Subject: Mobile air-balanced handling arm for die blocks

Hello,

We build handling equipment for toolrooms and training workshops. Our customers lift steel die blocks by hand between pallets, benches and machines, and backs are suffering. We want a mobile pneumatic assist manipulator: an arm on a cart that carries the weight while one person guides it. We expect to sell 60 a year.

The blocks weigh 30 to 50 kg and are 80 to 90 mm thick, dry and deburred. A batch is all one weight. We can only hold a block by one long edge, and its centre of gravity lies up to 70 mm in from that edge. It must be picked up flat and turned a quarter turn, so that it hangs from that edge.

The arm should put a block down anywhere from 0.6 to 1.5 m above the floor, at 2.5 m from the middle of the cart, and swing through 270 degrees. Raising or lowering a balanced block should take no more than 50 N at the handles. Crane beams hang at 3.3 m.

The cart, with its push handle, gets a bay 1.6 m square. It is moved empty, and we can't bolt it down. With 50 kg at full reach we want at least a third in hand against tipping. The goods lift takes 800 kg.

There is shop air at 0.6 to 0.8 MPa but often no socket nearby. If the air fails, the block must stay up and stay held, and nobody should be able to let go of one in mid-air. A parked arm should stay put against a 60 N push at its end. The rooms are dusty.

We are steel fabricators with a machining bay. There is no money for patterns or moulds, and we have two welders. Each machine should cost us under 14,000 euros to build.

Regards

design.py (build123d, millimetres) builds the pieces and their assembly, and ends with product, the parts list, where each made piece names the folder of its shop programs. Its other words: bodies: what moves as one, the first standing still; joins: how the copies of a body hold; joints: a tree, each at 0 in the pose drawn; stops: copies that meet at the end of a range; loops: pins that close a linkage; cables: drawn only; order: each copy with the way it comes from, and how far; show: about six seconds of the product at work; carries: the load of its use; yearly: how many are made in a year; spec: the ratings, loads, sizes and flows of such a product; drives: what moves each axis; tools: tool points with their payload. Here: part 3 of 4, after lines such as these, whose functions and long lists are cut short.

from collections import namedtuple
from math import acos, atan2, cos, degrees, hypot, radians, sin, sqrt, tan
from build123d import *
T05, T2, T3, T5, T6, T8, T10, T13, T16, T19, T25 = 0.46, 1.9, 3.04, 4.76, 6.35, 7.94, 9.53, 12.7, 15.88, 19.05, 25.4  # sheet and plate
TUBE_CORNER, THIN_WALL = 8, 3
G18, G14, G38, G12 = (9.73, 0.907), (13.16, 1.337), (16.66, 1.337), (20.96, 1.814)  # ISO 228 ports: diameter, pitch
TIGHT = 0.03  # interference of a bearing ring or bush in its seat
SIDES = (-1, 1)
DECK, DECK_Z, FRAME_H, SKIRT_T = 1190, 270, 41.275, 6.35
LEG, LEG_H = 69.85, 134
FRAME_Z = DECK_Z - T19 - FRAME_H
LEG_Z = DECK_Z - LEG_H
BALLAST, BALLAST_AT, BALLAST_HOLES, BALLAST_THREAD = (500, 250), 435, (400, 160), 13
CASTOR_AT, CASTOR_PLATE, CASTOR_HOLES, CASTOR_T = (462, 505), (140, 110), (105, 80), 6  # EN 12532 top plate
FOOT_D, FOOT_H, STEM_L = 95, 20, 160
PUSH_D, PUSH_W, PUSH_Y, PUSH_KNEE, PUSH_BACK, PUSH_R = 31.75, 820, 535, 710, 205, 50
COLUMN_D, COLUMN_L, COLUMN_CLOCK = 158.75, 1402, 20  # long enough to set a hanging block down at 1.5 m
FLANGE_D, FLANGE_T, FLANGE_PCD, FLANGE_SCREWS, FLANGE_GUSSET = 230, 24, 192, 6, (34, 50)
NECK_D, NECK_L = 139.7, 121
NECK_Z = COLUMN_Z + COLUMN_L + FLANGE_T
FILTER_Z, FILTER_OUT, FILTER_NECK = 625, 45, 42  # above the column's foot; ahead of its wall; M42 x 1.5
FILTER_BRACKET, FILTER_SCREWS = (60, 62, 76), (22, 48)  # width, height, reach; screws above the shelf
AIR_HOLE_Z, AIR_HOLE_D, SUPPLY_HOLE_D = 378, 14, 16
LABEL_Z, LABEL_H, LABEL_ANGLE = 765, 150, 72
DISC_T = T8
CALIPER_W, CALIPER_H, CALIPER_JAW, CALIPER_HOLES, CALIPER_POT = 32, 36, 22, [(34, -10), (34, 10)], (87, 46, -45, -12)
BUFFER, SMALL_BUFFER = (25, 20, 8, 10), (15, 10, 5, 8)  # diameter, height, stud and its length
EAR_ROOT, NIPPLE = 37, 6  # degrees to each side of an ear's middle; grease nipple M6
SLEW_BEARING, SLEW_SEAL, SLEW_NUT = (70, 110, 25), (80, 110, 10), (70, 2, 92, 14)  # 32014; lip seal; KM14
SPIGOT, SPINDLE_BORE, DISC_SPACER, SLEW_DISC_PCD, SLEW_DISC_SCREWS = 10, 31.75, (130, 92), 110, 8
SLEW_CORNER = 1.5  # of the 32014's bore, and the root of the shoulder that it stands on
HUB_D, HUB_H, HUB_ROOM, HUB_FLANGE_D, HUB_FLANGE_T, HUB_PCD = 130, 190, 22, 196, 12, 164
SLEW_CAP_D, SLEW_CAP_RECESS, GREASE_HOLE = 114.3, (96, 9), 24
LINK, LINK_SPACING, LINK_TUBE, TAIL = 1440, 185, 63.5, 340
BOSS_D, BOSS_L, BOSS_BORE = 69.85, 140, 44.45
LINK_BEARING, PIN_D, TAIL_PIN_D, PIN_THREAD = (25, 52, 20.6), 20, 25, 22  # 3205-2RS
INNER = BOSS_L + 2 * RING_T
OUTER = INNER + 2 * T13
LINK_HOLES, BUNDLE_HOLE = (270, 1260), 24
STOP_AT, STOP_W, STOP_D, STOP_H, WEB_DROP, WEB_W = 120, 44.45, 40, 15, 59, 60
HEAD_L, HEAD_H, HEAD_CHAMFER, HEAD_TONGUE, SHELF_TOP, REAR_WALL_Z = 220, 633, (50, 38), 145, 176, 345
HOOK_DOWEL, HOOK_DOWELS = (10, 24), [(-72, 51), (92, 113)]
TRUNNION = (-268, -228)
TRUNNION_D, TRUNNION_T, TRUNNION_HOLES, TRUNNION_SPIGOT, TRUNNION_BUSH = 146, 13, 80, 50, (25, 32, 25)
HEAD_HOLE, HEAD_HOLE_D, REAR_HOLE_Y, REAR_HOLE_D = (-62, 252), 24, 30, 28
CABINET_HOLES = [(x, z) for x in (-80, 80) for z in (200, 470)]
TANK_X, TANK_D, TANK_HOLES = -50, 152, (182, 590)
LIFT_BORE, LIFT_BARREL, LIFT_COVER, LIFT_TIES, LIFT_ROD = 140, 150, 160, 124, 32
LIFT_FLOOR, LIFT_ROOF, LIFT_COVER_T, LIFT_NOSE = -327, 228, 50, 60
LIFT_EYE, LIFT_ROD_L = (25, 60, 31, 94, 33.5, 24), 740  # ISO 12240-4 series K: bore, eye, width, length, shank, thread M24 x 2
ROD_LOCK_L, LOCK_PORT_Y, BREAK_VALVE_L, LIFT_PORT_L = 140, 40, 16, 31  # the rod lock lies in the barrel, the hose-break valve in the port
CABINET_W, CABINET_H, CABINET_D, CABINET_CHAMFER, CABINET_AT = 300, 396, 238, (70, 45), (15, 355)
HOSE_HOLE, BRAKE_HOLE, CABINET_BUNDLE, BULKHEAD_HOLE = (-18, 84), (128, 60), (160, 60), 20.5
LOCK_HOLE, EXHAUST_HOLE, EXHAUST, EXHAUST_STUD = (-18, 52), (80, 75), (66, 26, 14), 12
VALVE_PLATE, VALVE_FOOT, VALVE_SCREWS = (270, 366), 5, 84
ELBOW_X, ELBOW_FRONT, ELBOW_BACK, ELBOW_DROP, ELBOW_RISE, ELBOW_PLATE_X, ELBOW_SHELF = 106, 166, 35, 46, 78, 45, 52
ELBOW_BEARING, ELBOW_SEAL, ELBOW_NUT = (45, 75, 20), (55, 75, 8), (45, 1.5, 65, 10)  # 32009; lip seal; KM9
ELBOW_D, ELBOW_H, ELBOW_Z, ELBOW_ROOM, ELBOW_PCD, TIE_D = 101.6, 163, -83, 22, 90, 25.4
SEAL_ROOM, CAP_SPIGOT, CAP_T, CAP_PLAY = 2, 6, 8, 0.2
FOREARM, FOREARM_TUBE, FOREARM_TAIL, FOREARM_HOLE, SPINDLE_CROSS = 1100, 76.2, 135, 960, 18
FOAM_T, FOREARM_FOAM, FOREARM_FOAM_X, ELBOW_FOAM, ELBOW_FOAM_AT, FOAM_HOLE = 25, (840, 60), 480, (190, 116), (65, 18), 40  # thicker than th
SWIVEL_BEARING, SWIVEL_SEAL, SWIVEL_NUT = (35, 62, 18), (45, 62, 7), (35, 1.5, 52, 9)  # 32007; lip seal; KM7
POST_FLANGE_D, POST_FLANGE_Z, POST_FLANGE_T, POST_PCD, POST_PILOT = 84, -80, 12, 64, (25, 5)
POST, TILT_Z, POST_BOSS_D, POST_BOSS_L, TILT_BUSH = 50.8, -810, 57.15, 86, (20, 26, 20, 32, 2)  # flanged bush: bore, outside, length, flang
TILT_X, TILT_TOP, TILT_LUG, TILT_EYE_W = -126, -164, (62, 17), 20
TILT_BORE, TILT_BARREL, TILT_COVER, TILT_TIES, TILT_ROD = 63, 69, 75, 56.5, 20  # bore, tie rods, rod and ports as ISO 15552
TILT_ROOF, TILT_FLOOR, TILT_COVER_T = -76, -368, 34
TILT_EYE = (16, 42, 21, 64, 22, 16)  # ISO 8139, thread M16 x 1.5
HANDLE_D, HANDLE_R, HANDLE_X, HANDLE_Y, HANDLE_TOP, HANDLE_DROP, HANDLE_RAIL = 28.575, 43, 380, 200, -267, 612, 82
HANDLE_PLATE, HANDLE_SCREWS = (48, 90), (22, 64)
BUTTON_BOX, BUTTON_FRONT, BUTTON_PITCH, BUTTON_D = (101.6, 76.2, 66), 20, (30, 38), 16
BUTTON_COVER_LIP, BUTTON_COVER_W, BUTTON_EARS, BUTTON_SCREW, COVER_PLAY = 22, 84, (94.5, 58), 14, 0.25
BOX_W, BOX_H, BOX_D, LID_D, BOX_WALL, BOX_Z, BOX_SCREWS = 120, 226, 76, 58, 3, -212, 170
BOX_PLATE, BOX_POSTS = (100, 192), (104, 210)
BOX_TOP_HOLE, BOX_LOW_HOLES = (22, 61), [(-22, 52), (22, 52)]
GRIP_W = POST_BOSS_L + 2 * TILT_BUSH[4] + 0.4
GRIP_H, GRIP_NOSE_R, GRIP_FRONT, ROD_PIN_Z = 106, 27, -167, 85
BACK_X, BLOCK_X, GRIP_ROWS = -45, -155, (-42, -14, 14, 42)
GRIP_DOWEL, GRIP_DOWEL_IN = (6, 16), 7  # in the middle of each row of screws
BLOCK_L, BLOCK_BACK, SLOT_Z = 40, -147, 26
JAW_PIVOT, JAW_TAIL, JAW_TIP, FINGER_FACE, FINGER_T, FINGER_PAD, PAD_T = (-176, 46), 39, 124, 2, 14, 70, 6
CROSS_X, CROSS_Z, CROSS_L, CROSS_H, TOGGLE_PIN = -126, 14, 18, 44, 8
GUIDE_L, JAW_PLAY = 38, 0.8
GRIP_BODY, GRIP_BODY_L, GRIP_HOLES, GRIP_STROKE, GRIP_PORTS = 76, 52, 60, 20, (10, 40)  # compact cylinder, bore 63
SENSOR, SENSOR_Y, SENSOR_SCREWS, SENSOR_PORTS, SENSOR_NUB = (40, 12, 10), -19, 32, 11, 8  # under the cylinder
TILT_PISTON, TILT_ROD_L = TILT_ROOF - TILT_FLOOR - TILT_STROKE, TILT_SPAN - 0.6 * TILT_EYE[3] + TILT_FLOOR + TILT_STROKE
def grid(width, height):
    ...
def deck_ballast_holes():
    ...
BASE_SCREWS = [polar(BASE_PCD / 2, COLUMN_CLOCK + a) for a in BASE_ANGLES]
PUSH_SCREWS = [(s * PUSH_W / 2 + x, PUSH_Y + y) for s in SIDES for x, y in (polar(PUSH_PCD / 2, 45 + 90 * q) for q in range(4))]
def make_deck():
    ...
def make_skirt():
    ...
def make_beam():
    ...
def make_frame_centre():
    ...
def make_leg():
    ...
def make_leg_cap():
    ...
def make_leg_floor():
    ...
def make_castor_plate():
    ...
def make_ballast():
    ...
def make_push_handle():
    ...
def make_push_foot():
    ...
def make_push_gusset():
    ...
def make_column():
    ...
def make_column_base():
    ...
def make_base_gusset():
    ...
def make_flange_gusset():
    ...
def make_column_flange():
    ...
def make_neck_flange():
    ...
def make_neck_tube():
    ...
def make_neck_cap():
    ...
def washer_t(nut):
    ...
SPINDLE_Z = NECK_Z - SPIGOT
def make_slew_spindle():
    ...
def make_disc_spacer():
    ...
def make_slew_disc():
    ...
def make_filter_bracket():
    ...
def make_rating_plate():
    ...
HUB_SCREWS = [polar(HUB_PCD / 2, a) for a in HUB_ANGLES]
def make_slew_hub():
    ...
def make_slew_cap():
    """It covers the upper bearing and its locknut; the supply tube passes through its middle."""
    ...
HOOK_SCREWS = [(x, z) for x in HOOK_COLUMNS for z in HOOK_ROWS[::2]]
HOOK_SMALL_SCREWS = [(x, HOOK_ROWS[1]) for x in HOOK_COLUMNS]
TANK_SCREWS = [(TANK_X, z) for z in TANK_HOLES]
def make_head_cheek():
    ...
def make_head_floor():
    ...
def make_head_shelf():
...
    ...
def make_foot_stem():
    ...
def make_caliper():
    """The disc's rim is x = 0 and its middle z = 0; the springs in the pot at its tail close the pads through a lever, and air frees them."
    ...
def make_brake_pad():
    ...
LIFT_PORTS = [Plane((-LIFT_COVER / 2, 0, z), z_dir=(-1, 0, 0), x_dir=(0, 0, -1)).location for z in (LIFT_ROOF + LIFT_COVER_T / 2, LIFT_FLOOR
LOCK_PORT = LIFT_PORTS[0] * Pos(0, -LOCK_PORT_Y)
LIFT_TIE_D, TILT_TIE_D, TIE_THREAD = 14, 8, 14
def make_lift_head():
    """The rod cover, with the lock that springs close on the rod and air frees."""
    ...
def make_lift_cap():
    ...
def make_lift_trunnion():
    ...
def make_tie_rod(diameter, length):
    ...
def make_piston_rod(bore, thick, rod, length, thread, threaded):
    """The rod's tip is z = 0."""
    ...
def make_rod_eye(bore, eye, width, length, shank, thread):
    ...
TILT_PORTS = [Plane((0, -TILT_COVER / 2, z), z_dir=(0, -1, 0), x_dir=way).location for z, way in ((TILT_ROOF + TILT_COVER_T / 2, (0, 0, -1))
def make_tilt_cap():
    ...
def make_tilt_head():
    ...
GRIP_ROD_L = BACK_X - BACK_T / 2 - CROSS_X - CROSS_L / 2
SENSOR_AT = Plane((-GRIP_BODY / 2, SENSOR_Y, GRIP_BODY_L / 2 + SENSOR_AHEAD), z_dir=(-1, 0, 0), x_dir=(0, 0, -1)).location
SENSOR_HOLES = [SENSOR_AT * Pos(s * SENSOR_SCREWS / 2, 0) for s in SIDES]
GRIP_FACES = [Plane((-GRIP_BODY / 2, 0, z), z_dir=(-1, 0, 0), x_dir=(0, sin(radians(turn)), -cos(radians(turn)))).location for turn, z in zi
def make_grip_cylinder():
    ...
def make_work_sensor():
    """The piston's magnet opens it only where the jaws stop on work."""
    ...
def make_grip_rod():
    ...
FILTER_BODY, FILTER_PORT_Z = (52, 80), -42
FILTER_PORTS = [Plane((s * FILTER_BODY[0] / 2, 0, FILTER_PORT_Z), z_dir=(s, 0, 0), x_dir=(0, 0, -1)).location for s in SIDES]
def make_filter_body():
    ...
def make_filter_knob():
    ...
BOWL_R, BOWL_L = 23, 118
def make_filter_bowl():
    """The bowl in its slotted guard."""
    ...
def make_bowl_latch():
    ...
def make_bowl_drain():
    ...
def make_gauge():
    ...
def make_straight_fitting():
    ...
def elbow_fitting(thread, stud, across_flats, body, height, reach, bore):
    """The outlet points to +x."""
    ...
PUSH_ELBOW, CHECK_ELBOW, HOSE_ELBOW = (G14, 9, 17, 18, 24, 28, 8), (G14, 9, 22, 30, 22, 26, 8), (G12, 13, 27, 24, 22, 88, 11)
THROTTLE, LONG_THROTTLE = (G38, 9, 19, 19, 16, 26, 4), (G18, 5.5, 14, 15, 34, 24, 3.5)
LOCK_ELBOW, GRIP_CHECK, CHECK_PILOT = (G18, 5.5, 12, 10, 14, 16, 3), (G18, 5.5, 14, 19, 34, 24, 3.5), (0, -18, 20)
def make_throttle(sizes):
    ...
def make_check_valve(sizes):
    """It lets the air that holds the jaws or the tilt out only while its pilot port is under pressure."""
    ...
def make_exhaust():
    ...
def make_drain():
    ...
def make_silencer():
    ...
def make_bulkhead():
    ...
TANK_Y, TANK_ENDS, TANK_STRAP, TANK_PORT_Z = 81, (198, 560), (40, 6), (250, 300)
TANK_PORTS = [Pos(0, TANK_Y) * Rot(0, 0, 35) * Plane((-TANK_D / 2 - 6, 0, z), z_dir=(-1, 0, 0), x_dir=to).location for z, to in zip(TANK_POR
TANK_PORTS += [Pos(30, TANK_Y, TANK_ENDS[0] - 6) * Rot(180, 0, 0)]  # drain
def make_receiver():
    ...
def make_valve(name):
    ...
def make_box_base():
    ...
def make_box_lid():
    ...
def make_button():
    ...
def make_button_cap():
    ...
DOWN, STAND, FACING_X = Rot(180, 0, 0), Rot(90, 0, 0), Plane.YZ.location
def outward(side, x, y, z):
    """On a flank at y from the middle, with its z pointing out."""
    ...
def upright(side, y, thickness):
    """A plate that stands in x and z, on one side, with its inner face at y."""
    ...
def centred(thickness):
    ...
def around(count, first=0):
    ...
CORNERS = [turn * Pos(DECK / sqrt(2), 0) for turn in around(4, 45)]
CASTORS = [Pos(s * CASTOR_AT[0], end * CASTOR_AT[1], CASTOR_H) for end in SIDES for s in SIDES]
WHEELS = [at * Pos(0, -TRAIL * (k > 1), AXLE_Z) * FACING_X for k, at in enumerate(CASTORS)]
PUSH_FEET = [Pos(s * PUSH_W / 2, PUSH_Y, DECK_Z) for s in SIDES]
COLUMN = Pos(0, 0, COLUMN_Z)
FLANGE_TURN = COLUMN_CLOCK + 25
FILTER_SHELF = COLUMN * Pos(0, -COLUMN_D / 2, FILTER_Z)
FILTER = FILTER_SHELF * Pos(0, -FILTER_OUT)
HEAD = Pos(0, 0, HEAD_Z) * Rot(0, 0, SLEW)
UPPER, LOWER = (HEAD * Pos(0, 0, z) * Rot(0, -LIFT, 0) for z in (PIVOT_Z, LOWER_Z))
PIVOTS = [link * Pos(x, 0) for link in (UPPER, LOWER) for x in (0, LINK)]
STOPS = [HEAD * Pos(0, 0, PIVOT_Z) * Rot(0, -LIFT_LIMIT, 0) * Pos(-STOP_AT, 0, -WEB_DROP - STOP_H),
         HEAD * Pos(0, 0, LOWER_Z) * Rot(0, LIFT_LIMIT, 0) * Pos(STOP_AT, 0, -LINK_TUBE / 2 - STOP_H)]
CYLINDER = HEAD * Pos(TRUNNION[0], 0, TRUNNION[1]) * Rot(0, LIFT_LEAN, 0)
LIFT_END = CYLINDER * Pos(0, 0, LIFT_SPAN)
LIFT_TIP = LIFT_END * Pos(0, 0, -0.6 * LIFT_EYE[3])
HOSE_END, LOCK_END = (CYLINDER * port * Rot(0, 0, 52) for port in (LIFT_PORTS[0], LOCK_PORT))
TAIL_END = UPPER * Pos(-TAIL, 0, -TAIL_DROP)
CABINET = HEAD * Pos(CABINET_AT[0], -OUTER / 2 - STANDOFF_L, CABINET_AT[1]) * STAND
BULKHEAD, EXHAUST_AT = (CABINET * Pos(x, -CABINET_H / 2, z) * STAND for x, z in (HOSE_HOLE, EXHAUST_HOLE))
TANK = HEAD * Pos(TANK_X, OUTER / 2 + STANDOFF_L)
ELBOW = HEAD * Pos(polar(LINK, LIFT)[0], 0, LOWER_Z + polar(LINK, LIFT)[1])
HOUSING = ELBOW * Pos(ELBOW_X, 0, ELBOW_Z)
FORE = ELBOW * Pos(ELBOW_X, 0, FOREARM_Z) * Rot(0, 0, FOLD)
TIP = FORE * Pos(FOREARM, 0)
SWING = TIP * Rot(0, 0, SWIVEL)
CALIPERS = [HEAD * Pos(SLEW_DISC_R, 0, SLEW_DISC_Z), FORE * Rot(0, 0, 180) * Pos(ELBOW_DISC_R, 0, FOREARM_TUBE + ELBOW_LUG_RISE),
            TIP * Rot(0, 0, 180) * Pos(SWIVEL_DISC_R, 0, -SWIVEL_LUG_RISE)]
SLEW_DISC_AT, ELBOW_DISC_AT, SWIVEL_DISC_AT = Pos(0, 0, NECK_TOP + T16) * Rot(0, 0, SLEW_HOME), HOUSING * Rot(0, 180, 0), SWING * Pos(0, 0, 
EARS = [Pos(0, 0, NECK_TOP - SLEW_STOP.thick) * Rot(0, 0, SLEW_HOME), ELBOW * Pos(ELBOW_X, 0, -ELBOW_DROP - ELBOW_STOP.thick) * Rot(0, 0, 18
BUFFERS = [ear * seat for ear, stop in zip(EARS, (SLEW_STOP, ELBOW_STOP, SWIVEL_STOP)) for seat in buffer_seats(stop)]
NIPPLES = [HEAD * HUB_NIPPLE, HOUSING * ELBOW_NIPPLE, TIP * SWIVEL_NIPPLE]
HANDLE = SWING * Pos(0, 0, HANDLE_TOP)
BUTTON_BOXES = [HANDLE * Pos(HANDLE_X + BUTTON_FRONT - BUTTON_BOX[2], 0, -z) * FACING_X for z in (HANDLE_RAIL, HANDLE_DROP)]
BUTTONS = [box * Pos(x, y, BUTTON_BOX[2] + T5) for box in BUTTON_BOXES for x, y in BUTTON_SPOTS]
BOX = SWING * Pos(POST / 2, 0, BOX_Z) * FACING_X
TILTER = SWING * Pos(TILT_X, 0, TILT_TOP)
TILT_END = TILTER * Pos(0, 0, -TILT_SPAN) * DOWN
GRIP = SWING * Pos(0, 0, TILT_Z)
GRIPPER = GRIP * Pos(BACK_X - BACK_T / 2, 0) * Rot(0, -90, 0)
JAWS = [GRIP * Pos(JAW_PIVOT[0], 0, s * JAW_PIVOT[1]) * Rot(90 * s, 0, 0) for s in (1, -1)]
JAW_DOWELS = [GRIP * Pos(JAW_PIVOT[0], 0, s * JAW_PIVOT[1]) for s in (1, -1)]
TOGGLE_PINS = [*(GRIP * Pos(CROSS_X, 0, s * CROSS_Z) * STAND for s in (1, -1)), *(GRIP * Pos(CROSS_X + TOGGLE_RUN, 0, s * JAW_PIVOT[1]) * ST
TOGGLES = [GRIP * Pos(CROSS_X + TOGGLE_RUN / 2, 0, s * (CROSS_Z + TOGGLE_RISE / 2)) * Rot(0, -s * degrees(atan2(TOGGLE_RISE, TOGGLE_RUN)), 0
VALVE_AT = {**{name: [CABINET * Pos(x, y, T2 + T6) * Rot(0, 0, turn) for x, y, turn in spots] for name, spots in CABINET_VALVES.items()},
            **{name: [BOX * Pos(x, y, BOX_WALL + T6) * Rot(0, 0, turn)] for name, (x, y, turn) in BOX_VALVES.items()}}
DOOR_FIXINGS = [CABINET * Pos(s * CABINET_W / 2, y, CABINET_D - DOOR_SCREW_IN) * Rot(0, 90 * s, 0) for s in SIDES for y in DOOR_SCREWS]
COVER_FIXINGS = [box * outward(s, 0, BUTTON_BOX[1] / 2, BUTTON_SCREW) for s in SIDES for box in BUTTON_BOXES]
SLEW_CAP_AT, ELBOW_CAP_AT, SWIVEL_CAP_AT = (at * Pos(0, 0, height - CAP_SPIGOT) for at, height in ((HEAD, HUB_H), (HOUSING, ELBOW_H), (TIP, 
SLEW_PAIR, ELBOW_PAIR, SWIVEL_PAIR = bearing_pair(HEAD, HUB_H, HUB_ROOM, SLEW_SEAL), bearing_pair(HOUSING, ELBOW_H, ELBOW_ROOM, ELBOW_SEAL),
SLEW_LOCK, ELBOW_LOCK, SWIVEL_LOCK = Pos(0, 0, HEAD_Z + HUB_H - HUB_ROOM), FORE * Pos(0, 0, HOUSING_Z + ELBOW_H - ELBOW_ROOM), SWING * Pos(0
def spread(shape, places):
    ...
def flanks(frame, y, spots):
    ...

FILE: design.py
if __name__ == "__main__":
    assembly = Compound(children=[
        # cart
        Pos(0, 0, DECK_Z - T19) * make_deck(),  # Deck-1
        Pos(0, 0, FRAME_Z) * Rot(0, 0, 45) * make_frame_centre(),  # Frame centre-1
        *spread(make_beam(), [turn * Pos(LEG / 2, 0, FRAME_Z + FRAME_H / 2) for turn in around(4, 45)]),  # Beam
        *spread(make_skirt(), [turn * Pos(0, (SKIRT_T - DECK) / 2, FRAME_Z + FRAME_H / 2) for turn in around(4)]),  # Skirt
        *spread(make_leg(), [at * Pos(0, 0, LEG_Z) for at in CORNERS]),  # Leg
        *spread(make_leg_cap(), [at * Pos(0, 0, DECK_Z) for at in CORNERS]),  # Leg cap
        *spread(make_leg_floor(), [at * Pos(0, 0, LEG_Z - T19) for at in CORNERS]),  # Leg floor
        *spread(make_castor_plate(), CASTORS),  # Castor plate
        *spread(make_ballast(), [turn * Pos(0, BALLAST_AT, DECK_Z - 2 * T19) for turn in around(4)]),  # Ballast
        *spread(make_screw(8, 30), [Pos(x, y, DECK_Z - 2 * T19) * DOWN for x, y in deck_ballast_holes()]),  # Ballast screw
        *spread(make_fixed_fork(), CASTORS[:2]),  # Fixed castor
        *spread(make_wheel(), WHEELS[:2]),  # Front wheel
        *spread(make_swivel_top(), CASTORS[2:]),  # Swivel castor
        *spread(make_swivel_fork(), CASTORS[2:]),  # Castor fork
        *spread(make_wheel(), WHEELS[2:]),  # Rear wheel
        *spread(make_screw(10, 16), [at * Pos(x, y, -CASTOR_T) * DOWN for at in CASTORS for x, y in grid(*CASTOR_HOLES)]),  # Castor screw
        *spread(make_foot_pad(), CORNERS),  # Foot pad
        *spread(make_foot_stem(), [at * Pos(0, 0, 8) for at in CORNERS]),  # Foot stem
        *spread(make_ring(30, 17, 3), [at * Pos(0, 0, LEG_Z - T19) * DOWN for at in CORNERS]),  # Foot washer
        *spread(make_nut(16, 24, 14.8), [at * Pos(0, 0, LEG_Z - T19 - 3) * DOWN for at in CORNERS]),  # Foot nut
        *spread(make_push_foot(), PUSH_FEET),  # Push foot
        Pos(0, PUSH_Y, DECK_Z + T10) * make_push_handle(),  # Push handle-1
        *spread(make_push_gusset(), [at * turn * Pos(PUSH_D / 2, 0, T10) * centred(T6) for at in PUSH_FEET for turn in around(4)]),  # Push gusset
        *spread(make_screw(10, 25), [Pos(x, y, DECK_Z + T10) for x, y in PUSH_SCREWS]),  # Push screw
        # column
        Pos(0, 0, DECK_Z) * make_column_base(),  # Column base-1
        COLUMN * make_column(),  # Column-1
        *spread(make_base_gusset(), [COLUMN * turn * Pos(COLUMN_D / 2, 0) * centred(T13) for turn in around(4, COLUMN_CLOCK)]),  # Base gusset
        COLUMN * Pos(0, 0, COLUMN_L) * Rot(0, 0, FLANGE_TURN) * make_column_flange(),  # Column flange-1
        *spread(make_flange_gusset(), [COLUMN * turn * Pos(COLUMN_D / 2, 0, COLUMN_L) * DOWN * centred(T10) for turn in around(FLANGE_SCREWS, FLANGE_TURN + 30)]),  # Flange gusset
        *spread(make_screw(16, 35), [COLUMN * Pos(at) for at in BASE_SCREWS]),  # Base screw
        COLUMN * Pos(0, 0, LABEL_Z) * Rot(0, 0, -90 - LABEL_ANGLE / 2) * make_rating_plate(),  # Rating plate-1
        COLUMN * Pos(COLUMN_D / 2 - T6 - 0.55, 0, AIR_HOLE_Z) * FACING_X * make_grommet(SUPPLY_HOLE_D, T6 + 0.55, 11),  # Column grommet-1
        FILTER_SHELF * make_filter_bracket(),  # Filter bracket-1
        *spread(make_screw(5, 10), [FILTER_SHELF * outward(-1, 0, T3, z) for z in FILTER_SCREWS]),  # Bracket screw
        FILTER * make_filter_body(),  # Filter regulator-1
        FILTER * Pos(0, 0, 14) * make_filter_knob(),  # Filter knob-1
        FILTER * Pos(0, 0, -FILTER_BODY[1]) * make_filter_bowl(),  # Filter bowl-1
        FILTER * outward(-1, 0, BOWL_R, -FILTER_BODY[1] - 16) * make_bowl_latch(),  # Bowl latch-1
        FILTER * Pos(0, 0, -FILTER_BODY[1] - BOWL_L) * make_bowl_drain(),  # Bowl drain-1
        FILTER * outward(-1, 0, FILTER_BODY[0] / 2, FILTER_PORT_Z) * make_gauge(),  # Gauge-1
        FILTER * Pos(0, 0, T3) * make_nut(FILTER_NECK, 50, 9),  # Filter nut-1
        *spread(elbow_fitting(*PUSH_ELBOW), [FILTER * FILTER_PORTS[0], TANK * TANK_PORTS[1]]),  # Elbow fitting
        FILTER * FILTER_PORTS[1] * make_straight_fitting(),  # Straight fitting-1
        # neck and slew bearing
        Pos(0, 0, NECK_Z) * Rot(0, 0, FLANGE_TURN) * make_neck_flange(),  # Neck flange-1
        Pos(0, 0, SPINDLE_Z) * make_slew_spindle(),  # Slew spindle-1
        Pos(0, 0, NECK_Z + FLANGE_T) * make_neck_tube(),  # Neck tube-1
        EARS[0] * make_neck_cap(),  # Neck cap-1
        *spread(make_buffer(*BUFFER), BUFFERS[:4]),  # Turn buffer
        *spread(make_flange_gusset(), [turn * Pos(NECK_D / 2, 0, NECK_Z + FLANGE_T) * centred(T10) for turn in around(FLANGE_SCREWS, FLANGE_TURN + 30)]),  # Flange gusset
        *spread(make_screw(16, 45), [turn * Pos(FLANGE_PCD / 2, 0, NECK_Z + FLANGE_T) for turn in around(FLANGE_SCREWS, FLANGE_TURN)]),  # Neck screw
        SLEW_DISC_AT * Pos(0, 0, -T16) * make_disc_spacer(),  # Disc spacer-1
        SLEW_DISC_AT * make_slew_disc(),  # Slew disc-1
        *spread(make_hex_screw(10, 40), [SLEW_DISC_AT * turn * Pos(SLEW_DISC_PCD / 2, 0, DISC_T) for turn in around(SLEW_DISC_SCREWS)]),  # Slew disc screw
        HEAD * make_slew_hub(),  # Slew hub-1
        *spread(make_cone(*SLEW_BEARING, SLEW_CORNER), SLEW_PAIR),  # Slew cone
        *spread(make_cup(*SLEW_BEARING), SLEW_PAIR),  # Slew cup
        HEAD * make_seal(*SLEW_SEAL),  # Slew seal-1
        SLEW_LOCK * make_tab_washer(*SLEW_NUT),  # Slew tab washer-1
        SLEW_LOCK * Pos(0, 0, washer_t(SLEW_NUT)) * make_locknut(*SLEW_NUT),  # Slew locknut-1
        SLEW_CAP_AT * make_slew_cap(),  # Slew cap-1
        SLEW_CAP_AT * Pos(0, 0, CAP_SPIGOT / 2) * make_o_ring(SLEW_BEARING[1]),  # Slew O-ring-1
        SLEW_CAP_AT * Pos(0, 0, SLEW_CAP_RECESS[1]) * make_grommet(SUPPLY_HOLE_D, CAP_SPIGOT + CAP_T - SLEW_CAP_RECESS[1], 10.5),  # Cap grommet-1
        *spread(make_nipple(), NIPPLES),  # Grease nipple
        *spread(make_hex_screw(12, 30), [HEAD * Pos(at) * DOWN for at in HUB_SCREWS]),  # Hub screw
        # head
        *spread(make_head_cheek(), [HEAD * upright(s, INNER / 2, T13) for s in SIDES]),  # Head cheek
        HEAD * Pos(0, 0, HUB_FLANGE_T) * make_head_floor(),  # Head floor-1
        HEAD * Pos(0, 0, SHELF_TOP - T10) * make_head_shelf(),  # Head shelf-1
        HEAD * Pos(HEAD_L / 2, 0, WALL_Z) * Rot(0, -90, 0) * make_head_front(),  # Head front-1
        HEAD * Pos(T10 - HEAD_L / 2, 0, WALL_Z) * Rot(0, -90, 0) * make_head_rear(),  # Head rear-1
        HEAD * Pos(-HEAD_L / 2, REAR_HOLE_Y, HEAD_HOLE[1]) * FACING_X * make_grommet(REAR_HOLE_D, T10, 23),  # Head grommet-1
        HEAD * Pos(0, 0, HEAD_H - T10) * make_head_cap(),  # Head cap-1
        *spread(make_stop_plate(), [at * Pos(0, 0, -T25 / 2) for at in STOPS]),  # Stop plate
        *spread(make_buffer(STOP_D, STOP_H, 8, 16), STOPS),  # Lift buffer
        CALIPERS[0] * upright(-1, CALIPER_W / 2, T25) * make_slew_lug(),  # Slew lug-1
        *spread(make_caliper(), CALIPERS),  # Caliper
        *spread(make_brake_pad(), CALIPERS),  # Brake pad
        *spread(make_screw(8, 40), [at * outward(s, x, CALIPER_W / 2 + lug, z) for at, s, lug in zip(CALIPERS, (-1, 1, 1), (T25, T19, T13)) for x, z in CALIPER_HOLES]),  # Caliper screw
        *spread(make_hook_plate(), [HEAD * upright(s, OUTER / 2, T13) for s in SIDES]),  # Hook plate
        *spread(make_dowel(*HOOK_DOWEL), flanks(HEAD, INNER / 2, HOOK_DOWELS)),  # Hook dowel
        *spread(make_screw(12, 25), flanks(HEAD, OUTER / 2 + T13, HOOK_SCREWS)),  # Hook screw
        *spread(make_screw(8, 25), flanks(HEAD, OUTER / 2 + T13, HOOK_SMALL_SCREWS)),  # Hook small screw
        *spread(make_trunnion_flange(), flanks(HEAD, OUTER / 2, [TRUNNION])),  # Trunnion flange
        *spread(make_ring(TRUNNION_BUSH[1] + TIGHT, TRUNNION_BUSH[0], TRUNNION_BUSH[2]), flanks(HEAD, OUTER / 2, [TRUNNION])),  # Trunnion bush
        *spread(make_screw(12, 25), flanks(HEAD, OUTER / 2 + T13 + TRUNNION_T, TRUNNION_SCREWS)),  # Trunnion screw
        CYLINDER * make_lift_head(),  # Lift head-1
        CYLINDER * make_lift_cap(),  # Lift cap-1
        CYLINDER * make_lift_trunnion(),  # Lift trunnion-1
        *spread(make_tie_rod(LIFT_TIE_D, LIFT_ROOF - LIFT_FLOOR), [CYLINDER * Pos(x, y, LIFT_FLOOR) for x, y in grid(LIFT_TIES, LIFT_TIES)]),  # Lift tie rod
        CYLINDER * Pos(0, 0, LIFT_FLOOR) * make_ring(LIFT_BARREL, LIFT_BORE, LIFT_ROOF - LIFT_FLOOR),  # Lift barrel-1
        LIFT_TIP * make_piston_rod(LIFT_BORE, 40, LIFT_ROD, LIFT_ROD_L, LIFT_EYE[5], 68),  # Lift rod-1
        LIFT_END * Pos(0, 0, -LIFT_EYE[3]) * DOWN * make_nut(LIFT_EYE[5], 36, 12),  # Lift rod nut-1
        LIFT_END * make_rod_eye(*LIFT_EYE),  # Lift rod eye-1
        HOSE_END * Pos(0, 0, 1 - LIFT_PORT_L) * make_ring(G12[0], 10, BREAK_VALVE_L),  # Hose-break valve-1
        HOSE_END * elbow_fitting(*HOSE_ELBOW),  # Hose elbow-1
        LOCK_END * elbow_fitting(*LOCK_ELBOW),  # Lock elbow-1
        CYLINDER * LIFT_PORTS[1] * make_silencer(),  # Silencer-1
        # cabinet and receiver
        *spread(make_standoff(), [*(HEAD * outward(-1, x, OUTER / 2, z) for x, z in CABINET_HOLES), *(HEAD * outward(1, x, OUTER / 2, z) for x, z in TANK_SCREWS)]),  # Standoff
        CABINET * make_cabinet(),  # Cabinet-1
        CABINET * Pos(0, 0, T2) * make_valve_plate(),  # Valve plate-1
        *spread(make_screw(8, 40), [*(CABINET * Pos(x, y, T2 + T6) for x, y in CABINET_SCREWS), *(TANK * outward(1, 0, TANK_STRAP[1], z) for z in TANK_HOLES)]),  # Standoff screw
        *spread(make_valve("Manifold"), VALVE_AT["Manifold"]),  # Manifold
        *spread(make_valve("Pilot regulator"), VALVE_AT["Pilot regulator"]),  # Pilot regulator
        *spread(make_valve("Pressure limiter"), VALVE_AT["Pressure limiter"]),  # Pressure limiter
        *spread(make_valve("Hold shuttle"), VALVE_AT["Hold shuttle"]),  # Hold shuttle
        *spread(make_valve("Weight valve"), VALVE_AT["Weight valve"]),  # Weight valve
        *spread(make_valve("Lowering valve"), VALVE_AT["Lowering valve"]),  # Lowering valve
        *spread(make_valve("Precision regulator"), VALVE_AT["Precision regulator"]),  # Precision regulator
        *spread(make_valve("Selector"), VALVE_AT["Selector"]),  # Selector
        *spread(make_valve("Park valve"), VALVE_AT["Park valve"]),  # Park valve
        *spread(make_valve("Lock-up valve"), VALVE_AT["Lock-up valve"]),  # Lock-up valve
        *spread(make_valve("Tube connector"), VALVE_AT["Tube connector"]),  # Tube connector
        *spread(make_screw(5, 10), [*(CABINET * Pos(x, y, T2 + T6 + VALVE_FOOT) for x, y in CABINET_VALVE_SCREWS), *(BOX * Pos(x, y, BOX_WALL + T6 + VALVE_FOOT) for x, y in BOX_VALVE_SCREWS)]),  # Valve screw
        BULKHEAD * make_bulkhead(),  # Bulkhead-1
        BULKHEAD * Pos(0, 0, -T2) * DOWN * make_nut(20, 30, 10),  # Bulkhead nut-1
        EXHAUST_AT * make_exhaust(),  # Exhaust silencer-1
        EXHAUST_AT * Pos(0, 0, -T2) * DOWN * make_nut(EXHAUST_STUD, 18, 6),  # Exhaust nut-1
        *spread(make_grommet(BUNDLE_HOLE, T2, 15), [CABINET * Pos(CABINET_W / 2 - T2, *CABINET_BUNDLE) * FACING_X, *(box * Pos(at) for box in BUTTON_BOXES for at in COVER_HOLES),
                                                    CABINET * Pos(CABINET_INLET)]),  # Sheet grommet
        *spread(make_grommet(AIR_HOLE_D, T2, 7), [CABINET * Pos(x, T2 - CABINET_H / 2, z) * STAND for x, z in (BRAKE_HOLE, LOCK_HOLE)]),  # Small grommet
        CABINET * Pos(0, 0, CABINET_D) * make_door(),  # Door-1
        *spread(make_clinch_nut(), [at * Pos(0, 0, -2 * T2) * DOWN for at in DOOR_FIXINGS]),  # Door nut
        *spread(make_button_screw(6), DOOR_FIXINGS),  # Door screw
        TANK * make_receiver(),  # Receiver-1
        TANK * TANK_PORTS[0] * elbow_fitting(*CHECK_ELBOW),  # Check valve-1
        TANK * TANK_PORTS[2] * make_drain(),  # Drain cock-1
        # links
        UPPER * make_upper_link(),  # Upper link-1
        LOWER * make_lower_link(),  # Lower link-1
        *spread(make_link_boss(), [at * centred(BOSS_L) for at in PIVOTS]),  # Link boss
        *spread(make_tail_plate(), [UPPER * upright(s, LINK_TUBE / 2, T10) for s in SIDES]),  # Tail plate
        UPPER * Pos(-STOP_AT, 0, -WEB_DROP) * make_tail_web(),  # Tail web-1
        *spread(make_outer_ring(), [at * outward(s, 0, BOSS_L / 2 - LINK_BEARING[2], 0) for s in SIDES for at in PIVOTS]),  # Link bearing outer
        *spread(make_inner_ring(), [at * outward(s, 0, BOSS_L / 2 - LINK_BEARING[2], 0) for s in SIDES for at in PIVOTS]),  # Link bearing inner
        *spread(make_bearing_spacer(), [at * centred(BEARING_SPACER[0][0][1]) for at in PIVOTS]),  # Bearing spacer
        *spread(make_side_ring(), [at * outward(s, 0, INNER / 2, 0) * DOWN for s in SIDES for at in PIVOTS]),  # Side ring
        *spread(make_link_pin(), [at * centred(LINK_PIN[1]) for at in PIVOTS]),  # Link pin
        TAIL_END * centred(TAIL_AXLE[1]) * make_tail_pin(),  # Tail pin-1
        *spread(make_tail_spacer(), flanks(TAIL_END, LIFT_EYE[2] / 2 + 0.25, [(0, 0)])),  # Tail spacer
        *spread(make_pin_washer(), [*(at * outward(s, 0, OUTER / 2, 0) for s in SIDES for at in PIVOTS), *flanks(TAIL_END, TAIL_W / 2, [(0, 0)])]),  # Pin washer
        *spread(make_screw(12, 20), [*(at * outward(s, 0, OUTER / 2 + 4, 0) for s in SIDES for at in PIVOTS), *flanks(TAIL_END, TAIL_W / 2 + 4, [(0, 0)])]),  # Pin screw

        *spread(make_grommet(BUNDLE_HOLE, T5, 20), [*(LOWER * Pos(x, 0, -LINK_TUBE / 2) for x in LINK_HOLES), FORE * Pos(FOREARM_HOLE, 0, FOREARM_TUBE - T5),
                                                    FORE * Pos(-FOREARM_TAIL - T5, 0, FOREARM_TUBE / 2 + FOREARM_END_HOLE) * FACING_X]),  # Tube grommet
        # elbow and forearm
        *spread(make_elbow_cheek(), [ELBOW * upright(s, INNER / 2, T13) for s in SIDES]),  # Elbow cheek
        *spread(make_elbow_plate(), [ELBOW * Pos(ELBOW_X, 0, z) for z in (-ELBOW_DROP, ELBOW_SHELF)]),  # Elbow plate
        ELBOW * Pos(-8, 0, LINK_SPACING / 2) * centred(INNER) * make_elbow_tie(),  # Elbow tie-1
        HOUSING * make_elbow_housing(),  # Elbow housing-1
        EARS[1] * make_elbow_stop(),  # Elbow stop-1
        *spread(make_cone(*ELBOW_BEARING), ELBOW_PAIR),  # Elbow cone
        *spread(make_cup(*ELBOW_BEARING), ELBOW_PAIR),  # Elbow cup
        HOUSING * make_seal(*ELBOW_SEAL),  # Elbow seal-1
        ELBOW_DISC_AT * make_elbow_disc(),  # Elbow disc-1
        *spread(make_screw(6, 16), [ELBOW_DISC_AT * turn * Pos(ELBOW_PCD / 2, 0, DISC_T) for turn in around(6, 30)]),  # Elbow disc screw
        ELBOW_LOCK * make_tab_washer(*ELBOW_NUT),  # Elbow tab washer-1
        ELBOW_LOCK * Pos(0, 0, washer_t(ELBOW_NUT)) * make_locknut(*ELBOW_NUT),  # Elbow locknut-1
        ELBOW_CAP_AT * make_elbow_cap(),  # Elbow cap-1
        ELBOW_CAP_AT * Pos(0, 0, CAP_SPIGOT / 2) * make_o_ring(ELBOW_BEARING[1]),  # Elbow O-ring-1
        FORE * Pos(0, 0, FOREARM_TUBE / 2) * make_forearm(),  # Forearm-1
        FORE * Pos(FOREARM_BRAKE_HOLE, 0) * make_grommet(AIR_HOLE_D, T5, 7),  # Forearm grommet-1
        FORE * make_elbow_spindle(),  # Elbow spindle-1
        FORE * Pos(-FOREARM_TAIL - T5, 0, FOREARM_TUBE / 2) * FACING_X * make_forearm_end(),  # Forearm end-1
        CALIPERS[1] * DOWN * upright(-1, CALIPER_W / 2, T19) * make_caliper_lug(),  # Caliper lug-1
        CALIPERS[2] * upright(1, CALIPER_W / 2, T13) * make_swivel_lug(),  # Swivel lug-1
        TIP * make_swivel_housing(),  # Swivel housing-1
        *spread(make_cone(*SWIVEL_BEARING), SWIVEL_PAIR),  # Swivel cone
        *spread(make_cup(*SWIVEL_BEARING), SWIVEL_PAIR),  # Swivel cup
        TIP * make_seal(*SWIVEL_SEAL),  # Swivel seal-1
        SWIVEL_CAP_AT * make_swivel_cap(),  # Swivel cap-1
        SWIVEL_CAP_AT * Pos(0, 0, CAP_SPIGOT / 2) * make_o_ring(SWIVEL_BEARING[1]),  # Swivel O-ring-1
        *spread(make_forearm_foam(), [FORE * Pos(FOREARM_FOAM_X, 0, FOREARM_TUBE / 2) * upright(s, FOREARM_TUBE / 2, FOAM_T) for s in SIDES]),  # Forearm foam
        *spread(make_elbow_foam(), [ELBOW * Pos(ELBOW_FOAM_AT[0], 0, ELBOW_FOAM_AT[1]) * upright(s, OUTER / 2, FOAM_T) for s in SIDES]),  # Elbow foam
        # post
        SWING * Pos(0, 0, SWIVEL_Z) * make_swivel_spindle(),  # Swivel spindle-1
        SWIVEL_DISC_AT * make_swivel_disc(),  # Swivel disc-1
        SWIVEL_DISC_AT * Pos(0, 0, DISC_T) * make_seal_ring(),  # Seal ring-1
        SWIVEL_LOCK * make_tab_washer(*SWIVEL_NUT),  # Swivel tab washer-1
        SWIVEL_LOCK * Pos(0, 0, washer_t(SWIVEL_NUT)) * make_locknut(*SWIVEL_NUT),  # Swivel locknut-1
        *spread(make_hex_screw(8, 25), [SWING * turn * Pos(POST_PCD / 2, 0, POST_FLANGE_Z + POST_FLANGE_T) for turn in around(4)]),  # Post screw
        EARS[2] * make_post_flange(),  # Post flange-1
        *spread(make_buffer(*SMALL_BUFFER), BUFFERS[4:]),  # Swivel buffer
        GRIP * make_post(),  # Post-1
        GRIP * centred(POST_BOSS_L) * make_post_boss(),  # Post boss-1
        *spread(make_flanged_bush(*TILT_BUSH), flanks(GRIP, POST_BOSS_L / 2 + TILT_BUSH[4] - TILT_BUSH[2], [(0, 0)])),  # Tilt bush
        *spread(make_tilt_lug(), [TILTER * upright(s, LUG_GAP / 2, T10) for s in SIDES]),  # Tilt lug
        TILTER * centred(CLEVIS_PIN[0][-1][1]) * make_clevis_pin(),  # Clevis pin-1
        *spread(make_clip(*BIG_CLIP), flanks(TILTER, CLEVIS_GRIP / 2 + 0.1, [(0, 0)])),  # Clevis clip
        TILTER * make_tilt_cap(),  # Tilt cap-1
        TILTER * make_tilt_head(),  # Tilt head-1
        *spread(make_tie_rod(TILT_TIE_D, TILT_ROOF - TILT_FLOOR), [TILTER * Pos(x, y, TILT_FLOOR) for x, y in grid(TILT_TIES, TILT_TIES)]),  # Tilt tie rod
        TILTER * Pos(0, 0, TILT_FLOOR) * make_ring(TILT_BARREL, TILT_BORE, TILT_ROOF - TILT_FLOOR),  # Tilt barrel-1
        TILT_END * Pos(0, 0, -0.6 * TILT_EYE[3]) * make_piston_rod(TILT_BORE, TILT_PISTON, TILT_ROD, TILT_ROD_L, TILT_EYE[5], 40),  # Tilt rod-1
        TILT_END * Pos(0, 0, -TILT_EYE[3]) * DOWN * make_nut(16, 24, 8),  # Tilt rod nut-1
        TILT_END * make_rod_eye(*TILT_EYE),  # Tilt rod eye-1
        TILTER * TILT_PORTS[0] * make_throttle(THROTTLE),  # Tilt throttle-1
        TILTER * TILT_PORTS[1] * make_check_valve(THROTTLE),  # Tilt check valve-1
        # handles and controls
        *spread(make_handle_pad(), flanks(HANDLE, POST / 2, [(0, 0)])),  # Handle pad
        *spread(make_handle_plate(), flanks(HANDLE, POST / 2 + T10, [(0, 0)])),  # Handle plate
        HANDLE * make_near_loop(),  # Near loop-1
        HANDLE * make_far_loop(),  # Far loop-1
        *spread(make_handle_rail(), [HANDLE * Pos(HANDLE_X, s * HANDLE_Y, -HANDLE_RAIL) * Rot(0, 0, -90 * s) for s in SIDES]),  # Handle rail
        *spread(make_screw(8, 16), flanks(HANDLE, POST / 2 + T10 + T6, grid(*HANDLE_SCREWS))),  # Handle screw
        *spread(make_button_box(), BUTTON_BOXES),  # Button box
        *spread(make_button_panel(), [box * Pos(0, 0, BUTTON_BOX[2]) for box in BUTTON_BOXES]),  # Button panel
        *spread(make_button_cover(), BUTTON_BOXES),  # Button cover
        *spread(make_clinch_nut(), [at * Pos(0, 0, -THIN_WALL - COVER_PLAY - T2) * DOWN for at in COVER_FIXINGS]),  # Cover nut
        *spread(make_button_screw(8), COVER_FIXINGS),  # Cover screw
        *spread(make_button(), BUTTONS),  # Button valve
        *spread(make_button_cap(), [at * Pos(0, 0, 3) for at in BUTTONS]),  # Button
        BOX * make_box_base(),  # Valve box-1
        BOX * Pos(0, 0, BOX_WALL) * make_box_plate(),  # Box plate-1
        *spread(make_screw(6, 16), [BOX * Pos(0, s * BOX_SCREWS / 2, BOX_WALL + T6) for s in SIDES]),  # Box screw
        *spread(make_valve("Tilt valve"), VALVE_AT["Tilt valve"]),  # Tilt valve
        *spread(make_valve("Grip valve"), VALVE_AT["Grip valve"]),  # Grip valve
        *spread(make_valve("Junction block"), VALVE_AT["Junction block"]),  # Junction block
        *spread(make_valve("Interlock"), VALVE_AT["Interlock"]),  # Interlock
        *spread(make_valve("Run shuttle"), VALVE_AT["Run shuttle"]),  # Run shuttle
        *spread(make_grommet(BUNDLE_HOLE, BOX_WALL, 18), [BOX * outward(1, BOX_TOP_HOLE[0], BOX_H / 2 - BOX_WALL, BOX_TOP_HOLE[1]), *(BOX * outward(-1, x, BOX_H / 2 - BOX_WALL, z) for x, z in BOX_LOW_HOLES)]),  # Box grommet
        BOX * Pos(0, 0, BOX_D) * make_box_lid(),  # Box lid-1
        *spread(make_screw(4, 20), [BOX * Pos(x, y, BOX_D + 10) for x, y in grid(*BOX_POSTS)]),  # Lid screw
        # gripper
        *spread(make_side_plate(), [GRIP * upright(s, GRIP_W / 2, T10) for s in SIDES]),  # Side plate
        GRIP * Pos(BACK_X, 0) * make_back_plate(),  # Back plate-1
        GRIP * Pos(BLOCK_BACK, 0) * make_jaw_block(),  # Jaw block-1
        *spread(make_dowel(*GRIP_DOWEL), flanks(GRIP, GRIP_W / 2 - GRIP_DOWEL_IN, GRIP_DOWELS)),  # Side dowel
        *spread(make_screw(8, 25), flanks(GRIP, GRIP_OUTER / 2, GRIP_SCREWS)),  # Side screw
        GRIPPER * make_grip_cylinder(),  # Grip cylinder-1
        GRIPPER * make_grip_rod(),  # Grip rod-1
        GRIPPER * GRIP_FACES[0] * make_check_valve(GRIP_CHECK),  # Grip check valve-1
        GRIPPER * GRIP_FACES[1] * make_throttle(LONG_THROTTLE),  # Grip throttle-1
        GRIPPER * SENSOR_AT * make_work_sensor(),  # Work sensor-1
        *spread(make_screw(4, 16), [GRIPPER * at * Pos(0, 0, SENSOR[2]) for at in SENSOR_HOLES]),  # Sensor screw
        *spread(make_screw(6, 65), [GRIPPER * Pos(x, y, GRIP_BODY_L) for x, y in grid(GRIP_HOLES, GRIP_HOLES)]),  # Grip cylinder screw
        GRIP * Pos(CROSS_X, 0) * centred(T19) * make_crosshead(),  # Crosshead-1
        GRIPPER * Pos(0, 0, GRIP_ROD_L + CROSS_L) * make_guide_sleeve(),  # Guide sleeve-1
        GRIPPER * Pos(0, 0, GRIP_ROD_L + CROSS_L + GUIDE_L) * make_screw(10, 70),  # Crosshead screw-1
        GRIP * Pos(BLOCK_BACK + TILT_BUSH[4] - TILT_BUSH[2], 0) * FACING_X * make_flanged_bush(*TILT_BUSH),  # Guide bush-1
        *spread(make_jaw(), [at * Pos(0, 0, -T19 / 2) for at in JAWS]),  # Jaw
        *spread(make_ring(JAW_BUSH[1] + TIGHT, JAW_BUSH[0], JAW_BUSH[2]), [at * Pos(0, 0, -JAW_BUSH[2] / 2) for at in JAWS]),  # Jaw bush
        *spread(make_finger_pad(), [at * Pos(FINGER_PAD / 2 - JAW_TIP, FINGER_FACE) * STAND for at in JAWS]),  # Finger pad
        *spread(make_jaw_dowel(), [at * centred(JAW_DOWEL[0][-1][1]) for at in JAW_DOWELS]),  # Jaw dowel
        *spread(make_clip(*JAW_CLIP), [at * outward(s, 0, JAW_GRIP / 2 + 0.1, 0) for s in SIDES for at in JAW_DOWELS]),  # Jaw clip
        *spread(make_toggle_link(), [at * upright(s, T19 / 2 + 0.25, T6) for s in SIDES for at in TOGGLES]),  # Toggle link
        *spread(make_toggle_pin(), [at * Pos(0, 0, -TOGGLE_AXLE[0][-1][1] / 2) for at in TOGGLE_PINS]),  # Toggle pin
        *spread(make_clip(*SMALL_CLIP), [at * Pos(0, 0, -s * (TOGGLE_GRIP / 2 + 0.1 + SMALL_CLIP[2] * (s > 0))) for s in SIDES for at in TOGGLE_PINS]),  # Toggle clip
        GRIP * centred(TILT_PIN[1]) * make_tilt_pin(),  # Tilt pin-1
        GRIP * Pos(TILT_X, 0, ROD_PIN_Z) * centred(ROD_PIN[1]) * make_rod_pin(),  # Rod pin-1
        *spread(make_rod_spacer(), flanks(GRIP, TILT_EYE[2] / 2 + 0.2, [(TILT_X, ROD_PIN_Z)])),  # Rod spacer
        *spread(make_grip_washer(), flanks(GRIP, GRIP_OUTER / 2, [(0, 0), (TILT_X, ROD_PIN_Z)])),  # Grip washer
        *spread(make_screw(8, 16), flanks(GRIP, GRIP_OUTER / 2 + 3, [(0, 0), (TILT_X, ROD_PIN_Z)])),  # Grip pin screw
    ])


# ================================================================ product
X, Y, Z = (1, 0, 0), (0, 1, 0), (0, 0, 1)
BACK, NEAR, BELOW = (-1, 0, 0), (0, -1, 0), (0, 0, -1)
YELLOW, ZINC, BLACK, GREY, ALU = "#f0b81e paint", "zinc steel", "blackened steel", "#8e9294 paint", "aluminium"
S235, S355, DC01, C45, CRMO, AL, SS = "mild steel S235", "structural steel S355", "steel DC01", "steel C45", "alloy steel 42CrMo4", "aluminium 6061-T6", "stainless steel 304"
FREE = "free-cutting steel 11SMnPb30"


def point(frame, *at):
    return [round(v, 3) for v in (frame * Pos(*at)).position] if at else point(frame, 0, 0, 0)


def way(frame, direction):
    return [round(v, 6) for v in (Location((0, 0, 0), frame.orientation) * Pos(Vector(direction).normalized())).position]


def each(name, first, last=None, step=1):
    """each("Leg", 4): Leg-1 to Leg-4; each("Leg", 2, 3): Leg-2 and Leg-3."""
    return [f"{name}-{k}" for k in (range(first, last + 1, step) if last else range(1, first + 1))]


def one(*names):
    return [f"{name}-1" for name in names]


def thread(male, size, start, end):
    return {"male": male, "d": size[0], "pitch": size[1], "from": list(start), "to": list(end)}


def port_threads(ports, size, depth):
    return [thread(False, size, point(port), point(port, 0, 0, -depth)) for port in ports]


def stud(size, length):
    return [thread(True, size, (0, 0, 0), (0, 0, -length))]


def tie_threads(z, way_in, spacing, size):
    return [thread(False, size, (x, y, z), (x, y, z + way_in * (TIE_THREAD + 2))) for x, y in grid(spacing, spacing)]


def tie_ends(length, size):
    return [*stud(size, TIE_THREAD), thread(True, size, (0, 0, length), (0, 0, length + TIE_THREAD))]


def made(material, finish, *names):
    return {name: {"folder": name.lower().replace(" ", "_"), "material": material, "finish": finish} for name in names}


def standard(size, finish, *names):
    return {name: {"bought": size, "finish": finish} for name in names}


def unit(name, finish, material, grams, threads=None):
    return {"bought": name, "finish": finish, "material": material, "grams": grams, **({"threads": threads} if threads else {})}


def slewing_set(joint, bearing, grams, seal, nut, series):
    return {**{f"{joint} {ring}": unit(f"{ring} of tapered roller bearing {bearing}", "steel", "bearing steel 100Cr6", mass) for ring, mass in zip(("cone", "cup"), grams)},
            f"{joint} seal": unit("rotary shaft lip seal {} x {} x {}".format(*seal), "black rubber", "rubber NBR", grams[2]),
            f"{joint} tab washer": unit(f"tab washer MB{series}", "steel", "steel", grams[3]),
            f"{joint} locknut": unit(f"slotted locknut KM{series}, M{nut[0]} x {nut[1]}", BLACK, "steel", grams[4], [thread(False, nut, (0, 0, 0), (0, 0, nut[3]))])}


LINK_UNIT = "double-row angular contact ball bearing 3205-2RS, 25 x 52 x 20.6"
LIFT_UNIT = "low-friction tie-rod air cylinder built to order, bore 140, stroke 375, centre trunnion, spring-applied rod lock 12 kN both ways, 1 MPa"
TILT_UNIT = "tie-rod air cylinder, bore 63, stroke 212 with stop tube, rear eye, 1 MPa"
GRIP_UNIT = "compact air cylinder with magnetic piston, bore 63, stroke 20, 1 MPa"
BRAKE_UNIT = "spring-applied, air-released lever disc brake caliper for an 8 mm disc, braking force 3 kN, free at 0.4 MPa"
FILTER_UNIT = "air filter-regulator G1/4 with gauge and drain, 0.05 to 0.9 MPa"
FIXED_UNIT, SWIVEL_UNIT = "fixed castor 150 x 50, polyurethane on iron, 400 kg", "swivel castor 150 x 50, polyurethane on iron, 400 kg"
FOOT_UNIT, BOX_UNIT, BUTTON_UNIT = "levelling foot M16 x 160, pad 95, 15 kN", "ABS enclosure 226 x 120 x 134 with lid", "pneumatic push-button 3/2 valve, M16 x 1, momentary or latching"

PIECES = {
    **made(S235, YELLOW, "Deck", "Frame centre", "Beam", "Skirt", "Leg", "Leg cap", "Leg floor", "Castor plate", "Ballast", "Push foot", "Push handle", "Push gusset",
           "Column base", "Column", "Base gusset", "Column flange", "Flange gusset", "Neck flange", "Neck tube", "Neck cap", "Head cheek", "Head floor", "Head shelf",
           "Head front", "Head rear", "Head cap", "Hook plate", "Tail web", "Elbow cheek", "Elbow plate", "Elbow stop", "Elbow tie", "Elbow cap", "Forearm end", "Slew cap",
           "Swivel cap", "Post flange", "Post boss", "Tilt lug", "Handle pad", "Handle plate", "Near loop", "Far loop", "Handle rail", "Button box", "Button panel"),
    **made(C45, YELLOW, "Slew spindle"),
    **made(S355, YELLOW, "Slew hub", "Upper link", "Lower link", "Link boss", "Tail plate", "Elbow housing", "Forearm", "Elbow spindle", "Swivel housing", "Post",
           "Stop plate", "Slew lug", "Caliper lug", "Swivel lug"),
    **made(CRMO, YELLOW, "Swivel spindle"),
    **made(DC01, YELLOW, "Cabinet", "Door", "Button cover"),
    **made(DC01, "black paint", "Filter bracket"),
    **made(S235, GREY, "Trunnion flange"),
    **made(S235, ZINC, "Valve plate", "Box plate", "Tail spacer", "Disc spacer"),
    **made(C45, ZINC, "Toggle link", "Crosshead"),
    **made(CRMO, ZINC, "Jaw"),
    **made(SS, "stainless steel", "Slew disc", "Elbow disc", "Swivel disc"),
    **made(CRMO, BLACK, "Link pin", "Tail pin", "Tilt pin", "Rod pin", "Clevis pin", "Toggle pin", "Jaw dowel", "Seal ring", "Guide sleeve", "Side ring"),
    **made(S235, BLACK, "Bearing spacer"),
    **made(FREE, BLACK, "Pin washer"),
    **made(FREE, ZINC, "Standoff", "Rod spacer", "Grip washer"),
    **made(AL, ALU, "Side plate", "Back plate", "Jaw block"),
    **made("aluminium 5052-H32", "white paint", "Rating plate"),
    **made("rubber NBR", "#7a5236 rubber", "Finger pad"),
    # The black screws are set with thread-locker at two thirds of class 8.8's torque, which their threads and seats in mild steel and aluminium bear.
    **standard("ISO4762 M16x45", BLACK, "Neck screw"), **standard("ISO4762 M16x35", BLACK, "Base screw"),
    **standard("ISO4762 M12x25", BLACK, "Hook screw", "Trunnion screw"), **standard("ISO4762 M12x20", BLACK, "Pin screw"),
    **standard("ISO4762 M8x30", BLACK, "Ballast screw"), **standard("ISO4762 M10x70", BLACK, "Crosshead screw"),
    **standard("ISO4762 M10x25", BLACK, "Push screw"), **standard("ISO4762 M10x16", BLACK, "Castor screw"),
    **standard("ISO4762 M8x40", BLACK, "Standoff screw", "Caliper screw"), **standard("ISO4762 M8x25", BLACK, "Hook small screw", "Side screw"),
    # Hexagon heads where a brake disc lies over the screw, so that a spanner reaches it from the side
    **standard("ISO4017 M12x30", BLACK, "Hub screw"), **standard("ISO4017 M10x40", BLACK, "Slew disc screw"), **standard("ISO4017 M8x25", BLACK, "Post screw"),
    **standard("ISO4762 M8x16", BLACK, "Grip pin screw", "Handle screw"),
    **standard("ISO4762 M6x65", BLACK, "Grip cylinder screw"), **standard("ISO4762 M6x16", BLACK, "Elbow disc screw", "Box screw"),
    **standard("ISO4762 M5x10", ZINC, "Bracket screw", "Valve screw"), **standard("ISO4762 M4x20", ZINC, "Lid screw"), **standard("ISO4762 M4x16", ZINC, "Sensor screw"),
    **standard("ISO7380 M4x6", ZINC, "Door screw"), **standard("ISO7380 M4x8", ZINC, "Cover screw"), **standard("CLINCH M4", ZINC, "Door nut", "Cover nut"),
    **standard("ISO4032 M16", BLACK, "Foot nut"), **standard("ISO7089 M16", BLACK, "Foot washer"),
    **standard("ISO4035 M16x1.5", ZINC, "Tilt rod nut"), **standard("ISO4035 M20x1.5", ZINC, "Bulkhead nut"), **standard("ISO4035 M24x2", ZINC, "Lift rod nut"),
    **standard("ISO4035 M12x1.5", ZINC, "Exhaust nut"), **standard("ISO2338 10x24", "steel", "Hook dowel"), **standard("ISO2338 6x16", "steel", "Side dowel"),
    **standard("DIN6799 12", BLACK, "Clevis clip"), **standard("DIN6799 8", BLACK, "Jaw clip"), **standard("DIN6799 6", BLACK, "Toggle clip"),
    **standard("ORING 107x1.5", "black rubber", "Slew O-ring"), **standard("ORING 72x1.5", "black rubber", "Elbow O-ring"), **standard("ORING 59x1.5", "black rubber", "Swivel O-ring"),
    "Grease nipple": unit("funnel grease nipple DIN 3405, M6 x 1", ZINC, "steel", 2, stud((NIPPLE, 1), 6)),
    "Link bearing inner": unit(LINK_UNIT, "steel", "bearing steel 100Cr6", 55), "Link bearing outer": unit(LINK_UNIT, "steel", "bearing steel 100Cr6", 125),
    **slewing_set("Slew", "32014, 70 x 110 x 25", (560, 280, 55, 27, 240), SLEW_SEAL, SLEW_NUT, 14),
    **slewing_set("Elbow", "32009, 45 x 75 x 20", (230, 110, 25, 16, 120), ELBOW_SEAL, ELBOW_NUT, 9),
    **slewing_set("Swivel", "32007, 35 x 62 x 18", (150, 70, 16, 11, 55), SWIVEL_SEAL, SWIVEL_NUT, 7),
    "Trunnion bush": unit("sintered bronze bush 25 x 32 x 25", "bronze", "sintered bronze", 55),
    **{name: unit("flanged sintered bronze bush 20 x 26 x 20", "bronze", "sintered bronze", 35) for name in ("Tilt bush", "Guide bush")},
    "Jaw bush": unit("sintered bronze bush 10 x 12 x 19", "bronze", "sintered bronze", 5),
    "Fixed castor": unit(FIXED_UNIT, "#2a2a2c paint", "steel", 1400), "Front wheel": unit(FIXED_UNIT, "#3a1c1c plastic", "cast iron", 2300),
    "Swivel castor": unit(SWIVEL_UNIT, "#2a2a2c paint", "steel", 1000), "Castor fork": unit(SWIVEL_UNIT, "#2a2a2c paint", "steel", 1000),
    "Rear wheel": unit(SWIVEL_UNIT, "#3a1c1c plastic", "cast iron", 2300),
    "Foot pad": unit(FOOT_UNIT, "black plastic", "PA6-GF30", 120), "Foot stem": unit(FOOT_UNIT, ZINC, "steel", 290, [thread(True, (16, 2), (0, 0, STEM_L), (0, 0, 56))]),
    "Lift buffer": unit("solid polyurethane buffer 40 x 15, stud M8 x 16, 20 kN", "black rubber", "TPU", 45, stud((8, 1.25), 16)),
    "Turn buffer": unit("solid polyurethane buffer 25 x 20, stud M8 x 10, 35 J at 12 kN", "black rubber", "TPU", 22, stud((BUFFER[2], 1.25), BUFFER[3])),
    "Swivel buffer": unit("solid polyurethane buffer 15 x 10, stud M5 x 8, 6 J at 4 kN", "black rubber", "TPU", 5, stud((SMALL_BUFFER[2], 0.8), SMALL_BUFFER[3])),
    "Caliper": unit(BRAKE_UNIT, ALU, "aluminium", 550, [thread(False, (8, 1.25), (x, -CALIPER_W / 2, z), (x, CALIPER_W / 2, z)) for x, z in CALIPER_HOLES]),
    "Brake pad": unit(BRAKE_UNIT, "dark grey plastic", "steel", 12),
    "Lift head": unit(LIFT_UNIT, GREY, "aluminium", 6500, port_threads(LIFT_PORTS[:1], G12, LIFT_PORT_L) + port_threads([LOCK_PORT], G18, 7) + tie_threads(LIFT_ROOF, 1, LIFT_TIES, (LIFT_TIE_D, 2))),
    "Lift cap": unit(LIFT_UNIT, GREY, "aluminium", 3000, port_threads(LIFT_PORTS[1:], G12, 16) + tie_threads(LIFT_FLOOR, -1, LIFT_TIES, (LIFT_TIE_D, 2))),
    "Lift tie rod": unit(LIFT_UNIT, "steel", "steel", 700, tie_ends(LIFT_ROOF - LIFT_FLOOR, (LIFT_TIE_D, 2))),
    "Lift trunnion": unit(LIFT_UNIT, GREY, "ductile iron", 2800), "Lift barrel": unit(LIFT_UNIT, "#e4e2e4 paint", "aluminium", 3400),
    "Lift rod": unit(LIFT_UNIT, "chrome", "steel", 6100, stud((24, 2), 68)),
    "Lift rod eye": unit("rod eye M24 x 2 with plain bearing, bore 25", "chrome", "steel", 720, [thread(False, (24, 2), (0, 0, -LIFT_EYE[3]), (0, 0, -0.55 * LIFT_EYE[3]))]),
    "Tilt cap": unit(TILT_UNIT, "#26262a paint", "aluminium", 700, port_threads(TILT_PORTS[:1], G38, 11) + tie_threads(TILT_ROOF, 1, TILT_TIES, (TILT_TIE_D, 1.25))),
    "Tilt head": unit(TILT_UNIT, "#26262a paint", "aluminium", 470, port_threads(TILT_PORTS[1:], G38, 11) + tie_threads(TILT_FLOOR, -1, TILT_TIES, (TILT_TIE_D, 1.25))),
    "Tilt tie rod": unit(TILT_UNIT, "steel", "steel", 125, tie_ends(TILT_ROOF - TILT_FLOOR, (TILT_TIE_D, 1.25))), "Tilt barrel": unit(TILT_UNIT, ALU, "aluminium", 490),
    "Tilt rod": unit(TILT_UNIT, "chrome", "steel", 1200, stud((16, 1.5), 40)),
    "Tilt rod eye": unit("rod eye M16 x 1.5 with plain bearing, bore 16", "chrome", "steel", 230, [thread(False, (16, 1.5), (0, 0, -TILT_EYE[3]), (0, 0, -0.55 * TILT_EYE[3]))]),
    "Grip cylinder": unit(GRIP_UNIT, ALU, "aluminium", 470, port_threads(GRIP_FACES, G18, 6) + port_threads(SENSOR_HOLES, (4, 0.7), 8)),
    "Grip rod": unit(GRIP_UNIT, "chrome", "steel", 180, [thread(False, (10, 1.5), (0, 0, GRIP_ROD_L), (0, 0, GRIP_ROD_L - 16))]),
    "Filter regulator": unit(FILTER_UNIT, "#1c2560 paint", "aluminium", 380, [*port_threads(FILTER_PORTS, G14, 11), thread(True, (FILTER_NECK, 1.5), (0, 0, 14), (0, 0, 0))]),
    "Filter knob": unit(FILTER_UNIT, "black plastic", "acetal (POM)", 50), "Filter bowl": unit(FILTER_UNIT, ALU, "aluminium", 120), "Gauge": unit(FILTER_UNIT, "white plastic", "ABS", 25),
    "Bowl latch": unit(FILTER_UNIT, "black plastic", "acetal (POM)", 3), "Bowl drain": unit(FILTER_UNIT, "black plastic", "acetal (POM)", 10),
    "Filter nut": unit("regulator panel nut M42 x 1.5", "black plastic", "acetal (POM)", 10, [thread(False, (FILTER_NECK, 1.5), (0, 0, 0), (0, 0, 9))]),
    "Elbow fitting": unit("push-in swivel elbow G1/4, tube 10", "black plastic", "brass", 25, stud(G14, 9)),
    "Straight fitting": unit("push-in fitting G1/4, tube 10", "nickel", "brass", 20, stud(G14, 9)),
    "Check valve": unit("swivel elbow check valve G1/4, tube 10", "#26262a paint", "aluminium", 70, stud(G14, 9)),
    "Hose elbow": unit("swivel hose elbow G1/2 with crimp ferrule", ZINC, "steel", 280, stud(G12, 13)),
    "Hose-break valve": unit("screw-in hose-break valve G1/2, shuts on an outflow over 900 l/min", "brass", "brass", 30, [thread(True, G12, (0, 0, BREAK_VALVE_L), (0, 0, 0))]),
    "Lock elbow": unit("push-in swivel elbow G1/8, tube 4", "black plastic", "brass", 10, stud(G18, 5.5)),
